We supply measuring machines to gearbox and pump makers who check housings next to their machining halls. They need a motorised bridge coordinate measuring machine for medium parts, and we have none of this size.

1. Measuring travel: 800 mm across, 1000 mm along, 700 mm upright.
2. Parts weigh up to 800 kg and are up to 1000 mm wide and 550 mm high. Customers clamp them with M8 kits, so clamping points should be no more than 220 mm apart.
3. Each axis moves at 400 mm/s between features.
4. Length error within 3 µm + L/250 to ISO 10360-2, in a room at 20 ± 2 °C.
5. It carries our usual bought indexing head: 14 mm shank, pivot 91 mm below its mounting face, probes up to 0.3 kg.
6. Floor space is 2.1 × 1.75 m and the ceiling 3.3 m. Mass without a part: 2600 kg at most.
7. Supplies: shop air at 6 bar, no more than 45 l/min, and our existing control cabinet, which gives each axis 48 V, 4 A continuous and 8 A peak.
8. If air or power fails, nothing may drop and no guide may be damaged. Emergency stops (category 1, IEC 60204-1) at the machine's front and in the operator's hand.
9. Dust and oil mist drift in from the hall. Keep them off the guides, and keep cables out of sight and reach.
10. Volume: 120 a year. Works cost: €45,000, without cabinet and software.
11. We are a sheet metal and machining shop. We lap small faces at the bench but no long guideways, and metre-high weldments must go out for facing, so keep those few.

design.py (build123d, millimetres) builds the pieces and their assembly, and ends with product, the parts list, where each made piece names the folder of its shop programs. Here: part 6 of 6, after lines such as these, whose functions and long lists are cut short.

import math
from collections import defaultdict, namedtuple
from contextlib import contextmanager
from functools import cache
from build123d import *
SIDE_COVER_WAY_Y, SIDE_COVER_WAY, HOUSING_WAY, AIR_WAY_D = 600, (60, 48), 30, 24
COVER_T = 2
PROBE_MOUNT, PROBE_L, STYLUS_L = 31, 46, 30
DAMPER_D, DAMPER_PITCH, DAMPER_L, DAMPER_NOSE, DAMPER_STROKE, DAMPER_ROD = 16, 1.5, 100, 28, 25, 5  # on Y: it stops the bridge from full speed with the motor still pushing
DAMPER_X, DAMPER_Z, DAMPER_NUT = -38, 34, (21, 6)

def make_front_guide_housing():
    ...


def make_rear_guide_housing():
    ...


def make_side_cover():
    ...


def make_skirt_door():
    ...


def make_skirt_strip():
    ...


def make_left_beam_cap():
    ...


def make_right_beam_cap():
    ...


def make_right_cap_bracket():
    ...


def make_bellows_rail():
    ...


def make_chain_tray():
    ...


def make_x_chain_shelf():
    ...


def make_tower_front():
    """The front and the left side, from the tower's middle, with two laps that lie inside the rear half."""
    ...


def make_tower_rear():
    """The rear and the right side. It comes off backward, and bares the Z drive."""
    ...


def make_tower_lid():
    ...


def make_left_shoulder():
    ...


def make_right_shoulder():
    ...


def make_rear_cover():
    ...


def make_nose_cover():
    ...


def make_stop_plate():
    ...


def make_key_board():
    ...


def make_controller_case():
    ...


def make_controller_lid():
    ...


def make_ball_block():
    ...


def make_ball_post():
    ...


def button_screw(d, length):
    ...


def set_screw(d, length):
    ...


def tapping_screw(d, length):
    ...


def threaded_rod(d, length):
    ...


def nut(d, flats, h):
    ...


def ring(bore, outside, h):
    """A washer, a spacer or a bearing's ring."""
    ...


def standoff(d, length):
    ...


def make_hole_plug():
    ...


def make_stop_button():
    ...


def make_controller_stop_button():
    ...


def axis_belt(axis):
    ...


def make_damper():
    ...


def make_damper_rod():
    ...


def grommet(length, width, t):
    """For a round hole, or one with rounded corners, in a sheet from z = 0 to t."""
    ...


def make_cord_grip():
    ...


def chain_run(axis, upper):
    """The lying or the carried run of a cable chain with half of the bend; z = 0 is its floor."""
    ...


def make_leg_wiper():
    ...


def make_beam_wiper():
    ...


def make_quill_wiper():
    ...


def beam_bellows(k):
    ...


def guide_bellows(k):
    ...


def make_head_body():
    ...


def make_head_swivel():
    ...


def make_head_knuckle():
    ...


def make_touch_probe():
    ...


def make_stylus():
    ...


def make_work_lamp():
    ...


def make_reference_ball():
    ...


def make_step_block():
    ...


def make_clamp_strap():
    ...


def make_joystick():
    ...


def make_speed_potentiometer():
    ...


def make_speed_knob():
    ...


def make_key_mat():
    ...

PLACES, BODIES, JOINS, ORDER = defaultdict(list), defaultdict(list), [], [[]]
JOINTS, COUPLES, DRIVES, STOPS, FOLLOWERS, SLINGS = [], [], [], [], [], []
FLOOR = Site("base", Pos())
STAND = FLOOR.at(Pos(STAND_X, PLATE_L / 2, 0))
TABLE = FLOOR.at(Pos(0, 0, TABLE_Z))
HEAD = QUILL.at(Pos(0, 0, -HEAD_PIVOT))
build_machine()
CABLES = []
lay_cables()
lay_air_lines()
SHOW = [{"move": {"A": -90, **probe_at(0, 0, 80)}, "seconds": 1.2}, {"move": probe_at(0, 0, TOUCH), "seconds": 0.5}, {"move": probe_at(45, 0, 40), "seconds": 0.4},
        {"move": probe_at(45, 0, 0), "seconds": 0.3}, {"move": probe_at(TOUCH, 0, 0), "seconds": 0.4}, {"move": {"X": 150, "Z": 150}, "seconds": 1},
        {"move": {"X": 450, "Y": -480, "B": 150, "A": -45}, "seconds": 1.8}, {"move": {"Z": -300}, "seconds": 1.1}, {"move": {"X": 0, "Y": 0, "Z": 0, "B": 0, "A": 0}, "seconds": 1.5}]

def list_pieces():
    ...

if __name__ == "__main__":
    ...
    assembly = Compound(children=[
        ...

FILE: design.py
        PLACES["Right cap bracket"][0] * make_right_cap_bracket(),  # Right cap bracket-1
        PLACES["Chain tray"][0] * make_chain_tray(),  # Chain tray-1
        *[place * button_screw(4, 8) for place in PLACES["Button screw M4x8"]],  # Button screw M4x8
        PLACES["X chain shelf"][0] * make_x_chain_shelf(),  # X chain shelf-1
        PLACES["X chain lying run"][0] * chain_run("X", 0),  # X chain lying run-1
        PLACES["X chain carried run"][0] * chain_run("X", 1),  # X chain carried run-1
        *[place * make_bellows_rail() for place in PLACES["Bellows rail"]],  # Bellows rail
        *[place * make_stop_plate() for place in PLACES["Stop plate"]],  # Stop plate
        *[place * make_damper() for place in PLACES["Damper"]],  # Damper
        *[place * make_damper_rod() for place in PLACES["Damper rod"]],  # Damper rod
        *[place * nut(DAMPER_D, *DAMPER_NUT) for place in PLACES["Damper nut"]],  # Damper nut
        PLACES["Y belt"][0] * axis_belt("Y"),  # Y belt-1
        PLACES["Skirt door"][0] * make_skirt_door(),  # Skirt door-1
        PLACES["Skirt strip"][0] * make_skirt_strip(),  # Skirt strip-1
        *[place * make_side_cover() for place in PLACES["Side cover"]],  # Side cover
        *[place * grommet(*SIDE_COVER_WAY, COVER_T) for place in PLACES["Edge grommet"]],  # Edge grommet
        *[place * button_screw(6, 16) for place in PLACES["Button screw M6x16"]],  # Button screw M6x16
        PLACES["Y chain lying run"][0] * chain_run("Y", 0),  # Y chain lying run-1
        PLACES["Y chain carried run"][0] * chain_run("Y", 1),  # Y chain carried run-1
        PLACES["Front guide bellows"][0] * guide_bellows(0),  # Front guide bellows-1
        PLACES["Front guide housing"][0] * make_front_guide_housing(),  # Front guide housing-1
        *[place * grommet(HOUSING_WAY, HOUSING_WAY, COVER_T) for place in PLACES["Grommet 30"]],  # Grommet 30
        PLACES["Stop button"][0] * make_stop_button(),  # Stop button-1
        PLACES["Stop button ring"][0] * nut(22, 27, 6),  # Stop button ring-1
        PLACES["Rear guide bellows"][0] * guide_bellows(1),  # Rear guide bellows-1
        PLACES["Rear guide housing"][0] * make_rear_guide_housing(),  # Rear guide housing-1
        PLACES["Nose cover"][0] * make_nose_cover(),  # Nose cover-1
        PLACES["Quill wiper"][0] * make_quill_wiper(),  # Quill wiper-1
        *[place * make_leg_wiper() for place in PLACES["Leg wiper"]],  # Leg wiper
        *[place * make_beam_wiper() for place in PLACES["Beam wiper"]],  # Beam wiper
        *[place * standoff(4, 28) for place in PLACES["Standoff M4x28"]],  # Standoff M4x28
        PLACES["Left shoulder"][0] * make_left_shoulder(),  # Left shoulder-1
        PLACES["Right shoulder"][0] * make_right_shoulder(),  # Right shoulder-1
        *[place * standoff(5, 90) for place in PLACES["Standoff M5x90"]],  # Standoff M5x90
        PLACES["Rear cover"][0] * make_rear_cover(),  # Rear cover-1
        PLACES["Tower front"][0] * make_tower_front(),  # Tower front-1
        PLACES["Tower lid"][0] * make_tower_lid(),  # Tower lid-1
        PLACES["Tower rear"][0] * make_tower_rear(),  # Tower rear-1
        PLACES["Hole plug"][0] * make_hole_plug(),  # Hole plug-1
        PLACES["Left beam bellows"][0] * beam_bellows(0),  # Left beam bellows-1
        PLACES["Left beam cap"][0] * make_left_beam_cap(),  # Left beam cap-1
        PLACES["Right beam bellows"][0] * beam_bellows(1),  # Right beam bellows-1
        PLACES["Right beam cap"][0] * make_right_beam_cap(),  # Right beam cap-1
        PLACES["Head body"][0] * make_head_body(),  # Head body-1
        PLACES["Head swivel"][0] * make_head_swivel(),  # Head swivel-1
        PLACES["Head knuckle"][0] * make_head_knuckle(),  # Head knuckle-1
        PLACES["Set screw M6x25"][0] * set_screw(6, 25),  # Set screw M6x25-1
        PLACES["Touch probe"][0] * make_touch_probe(),  # Touch probe-1
        PLACES["Stylus"][0] * make_stylus(),  # Stylus-1
        PLACES["Work lamp"][0] * make_work_lamp(),  # Work lamp-1
        PLACES["Controller case"][0] * make_controller_case(),  # Controller case-1
        PLACES["Cord grip"][0] * make_cord_grip(),  # Cord grip-1
        PLACES["Controller stop button"][0] * make_controller_stop_button(),  # Controller stop button-1
        PLACES["Controller lid"][0] * make_controller_lid(),  # Controller lid-1
        PLACES["Key board"][0] * make_key_board(),  # Key board-1
        PLACES["Key mat"][0] * make_key_mat(),  # Key mat-1
        PLACES["Joystick"][0] * make_joystick(),  # Joystick-1
        PLACES["Joystick ring"][0] * nut(36, 41, 5),  # Joystick ring-1
        PLACES["Speed potentiometer"][0] * make_speed_potentiometer(),  # Speed potentiometer-1
        PLACES["Potentiometer nut"][0] * nut(7, 10, 2),  # Potentiometer nut-1
        PLACES["Speed knob"][0] * make_speed_knob(),  # Speed knob-1
        *[place * tapping_screw(2.9, 9.5) for place in PLACES["Tapping screw 2.9x9.5"]],  # Tapping screw 2.9x9.5
        PLACES["Ball block"][0] * make_ball_block(),  # Ball block-1
        PLACES["Step block"][0] * make_step_block(),  # Step block-1
        PLACES["Threaded rod M8x130"][0] * threaded_rod(8, 130),  # Threaded rod M8x130-1
        PLACES["Clamp strap"][0] * make_clamp_strap(),  # Clamp strap-1
        PLACES["Washer M8"][0] * ring(8.4, 16, 1.6),  # Washer M8-1
        PLACES["Nut M8"][0] * nut(8, 13, 6.8),  # Nut M8-1
        PLACES["Ball post"][0] * make_ball_post(),  # Ball post-1
        PLACES["Reference ball"][0] * make_reference_ball(),  # Reference ball-1
    ])

    product = {
        "name": "Bridge coordinate measuring machine 800 x 1000 x 700",
        "yearly": 120,
        "pieces": list_pieces(),
        "bodies": dict(BODIES),
        # Set screws, the screws of motors, brake, belt jaws and idlers, and the balance rod's threads go in with medium threadlocker.
        "joins": JOINS,
        "joints": JOINTS,
        "couples": COUPLES,
        # Y's 290 N bring the 260 kg bridge and the rotor to full speed in 0.42 s. The cylinder carries the quill's 170 N; without air the brake holds five times that.
        "drives": DRIVES,
        "stops": STOPS,
        "followers": FOLLOWERS,
        "slings": SLINGS,
        "tools": [{"on": "Head knuckle-1", "at": HEAD.point(0, PROBE_MOUNT, 0), "payload_kg": 0.3}],
        "carries": [{"on": ["Granite plate-1"], "newtons": 7850}],
        # The controller stands in its own cabinet, with the mains and the fuses; only its low-voltage rails come in, at the service panel's seven unlike sockets.
        # 48 V, 4 A rated and 8 A peak for each motor, from three servo amplifiers: the motor sockets, one orange cable each (2 x 1.5 mm2 and the tachometer's pair).
        # 24 V 0.65 A for the Z brake, from the safety relay's output: a pair in the Z motor's cable, and a short lead from the motor to the brake.
        # 12 V 1 A for the head's two motors, with the probe's contact, from the head's own control: the head socket, the black cable.
        # 24 V 0.4 A for limit switches and lamp, and by a converter on each board 5 V 0.2 A for each read head and sensor: the trunk socket, the grey 30-core trunk from board to board.
        #   It brings back each scale's counts and reference pulse, on which the axis homes, each limit switch on an input of its own, and the five temperatures as numbers on one bus.
        #   A tripped limit switch makes its amplifier allow 300 mm/s at most, and brake a faster axis at peak current, Y at 6 A.
        # Stop buttons, on the front housing (the stop socket, the yellow cable) and on the hand controller (four cores of its cable): two NC contacts each, in series to the safety relay.
        # The air's pressure switch lies in series with them, by the thin yellow lead: no axis is driven without air.
        #   Stop category 1: the relay's first contacts make all amplifiers brake at peak current, but Y's at 6 A, which stops the bridge in 56 mm and 0.3 s. After 0.5 s its delayed contacts drop the Z brake
        #   and the 48 V contactor, whose NC contacts short each armature through 2.7 ohm, but Y's through 4 ohm. If the mains fail, that short alone stops the bridge in about 112 mm.
        # 12 V 0.1 A and RS-485 for the hand controller: the controller socket.
        # Air, 6 bar: service unit, receiver, leg manifold, two carriage manifolds, one blue tube to each pad (35 l/min in all), and 2.4 bar from the regulator to the balance cylinder.
        #   Behind its check valve the receiver keeps the pads above 5 bar for 3 s, until every axis stands.
        "cables": CABLES,
        "order": ORDER[0],
        "show": SHOW,
        "spec": {"grams": 2300000, "volts": 48},
    }
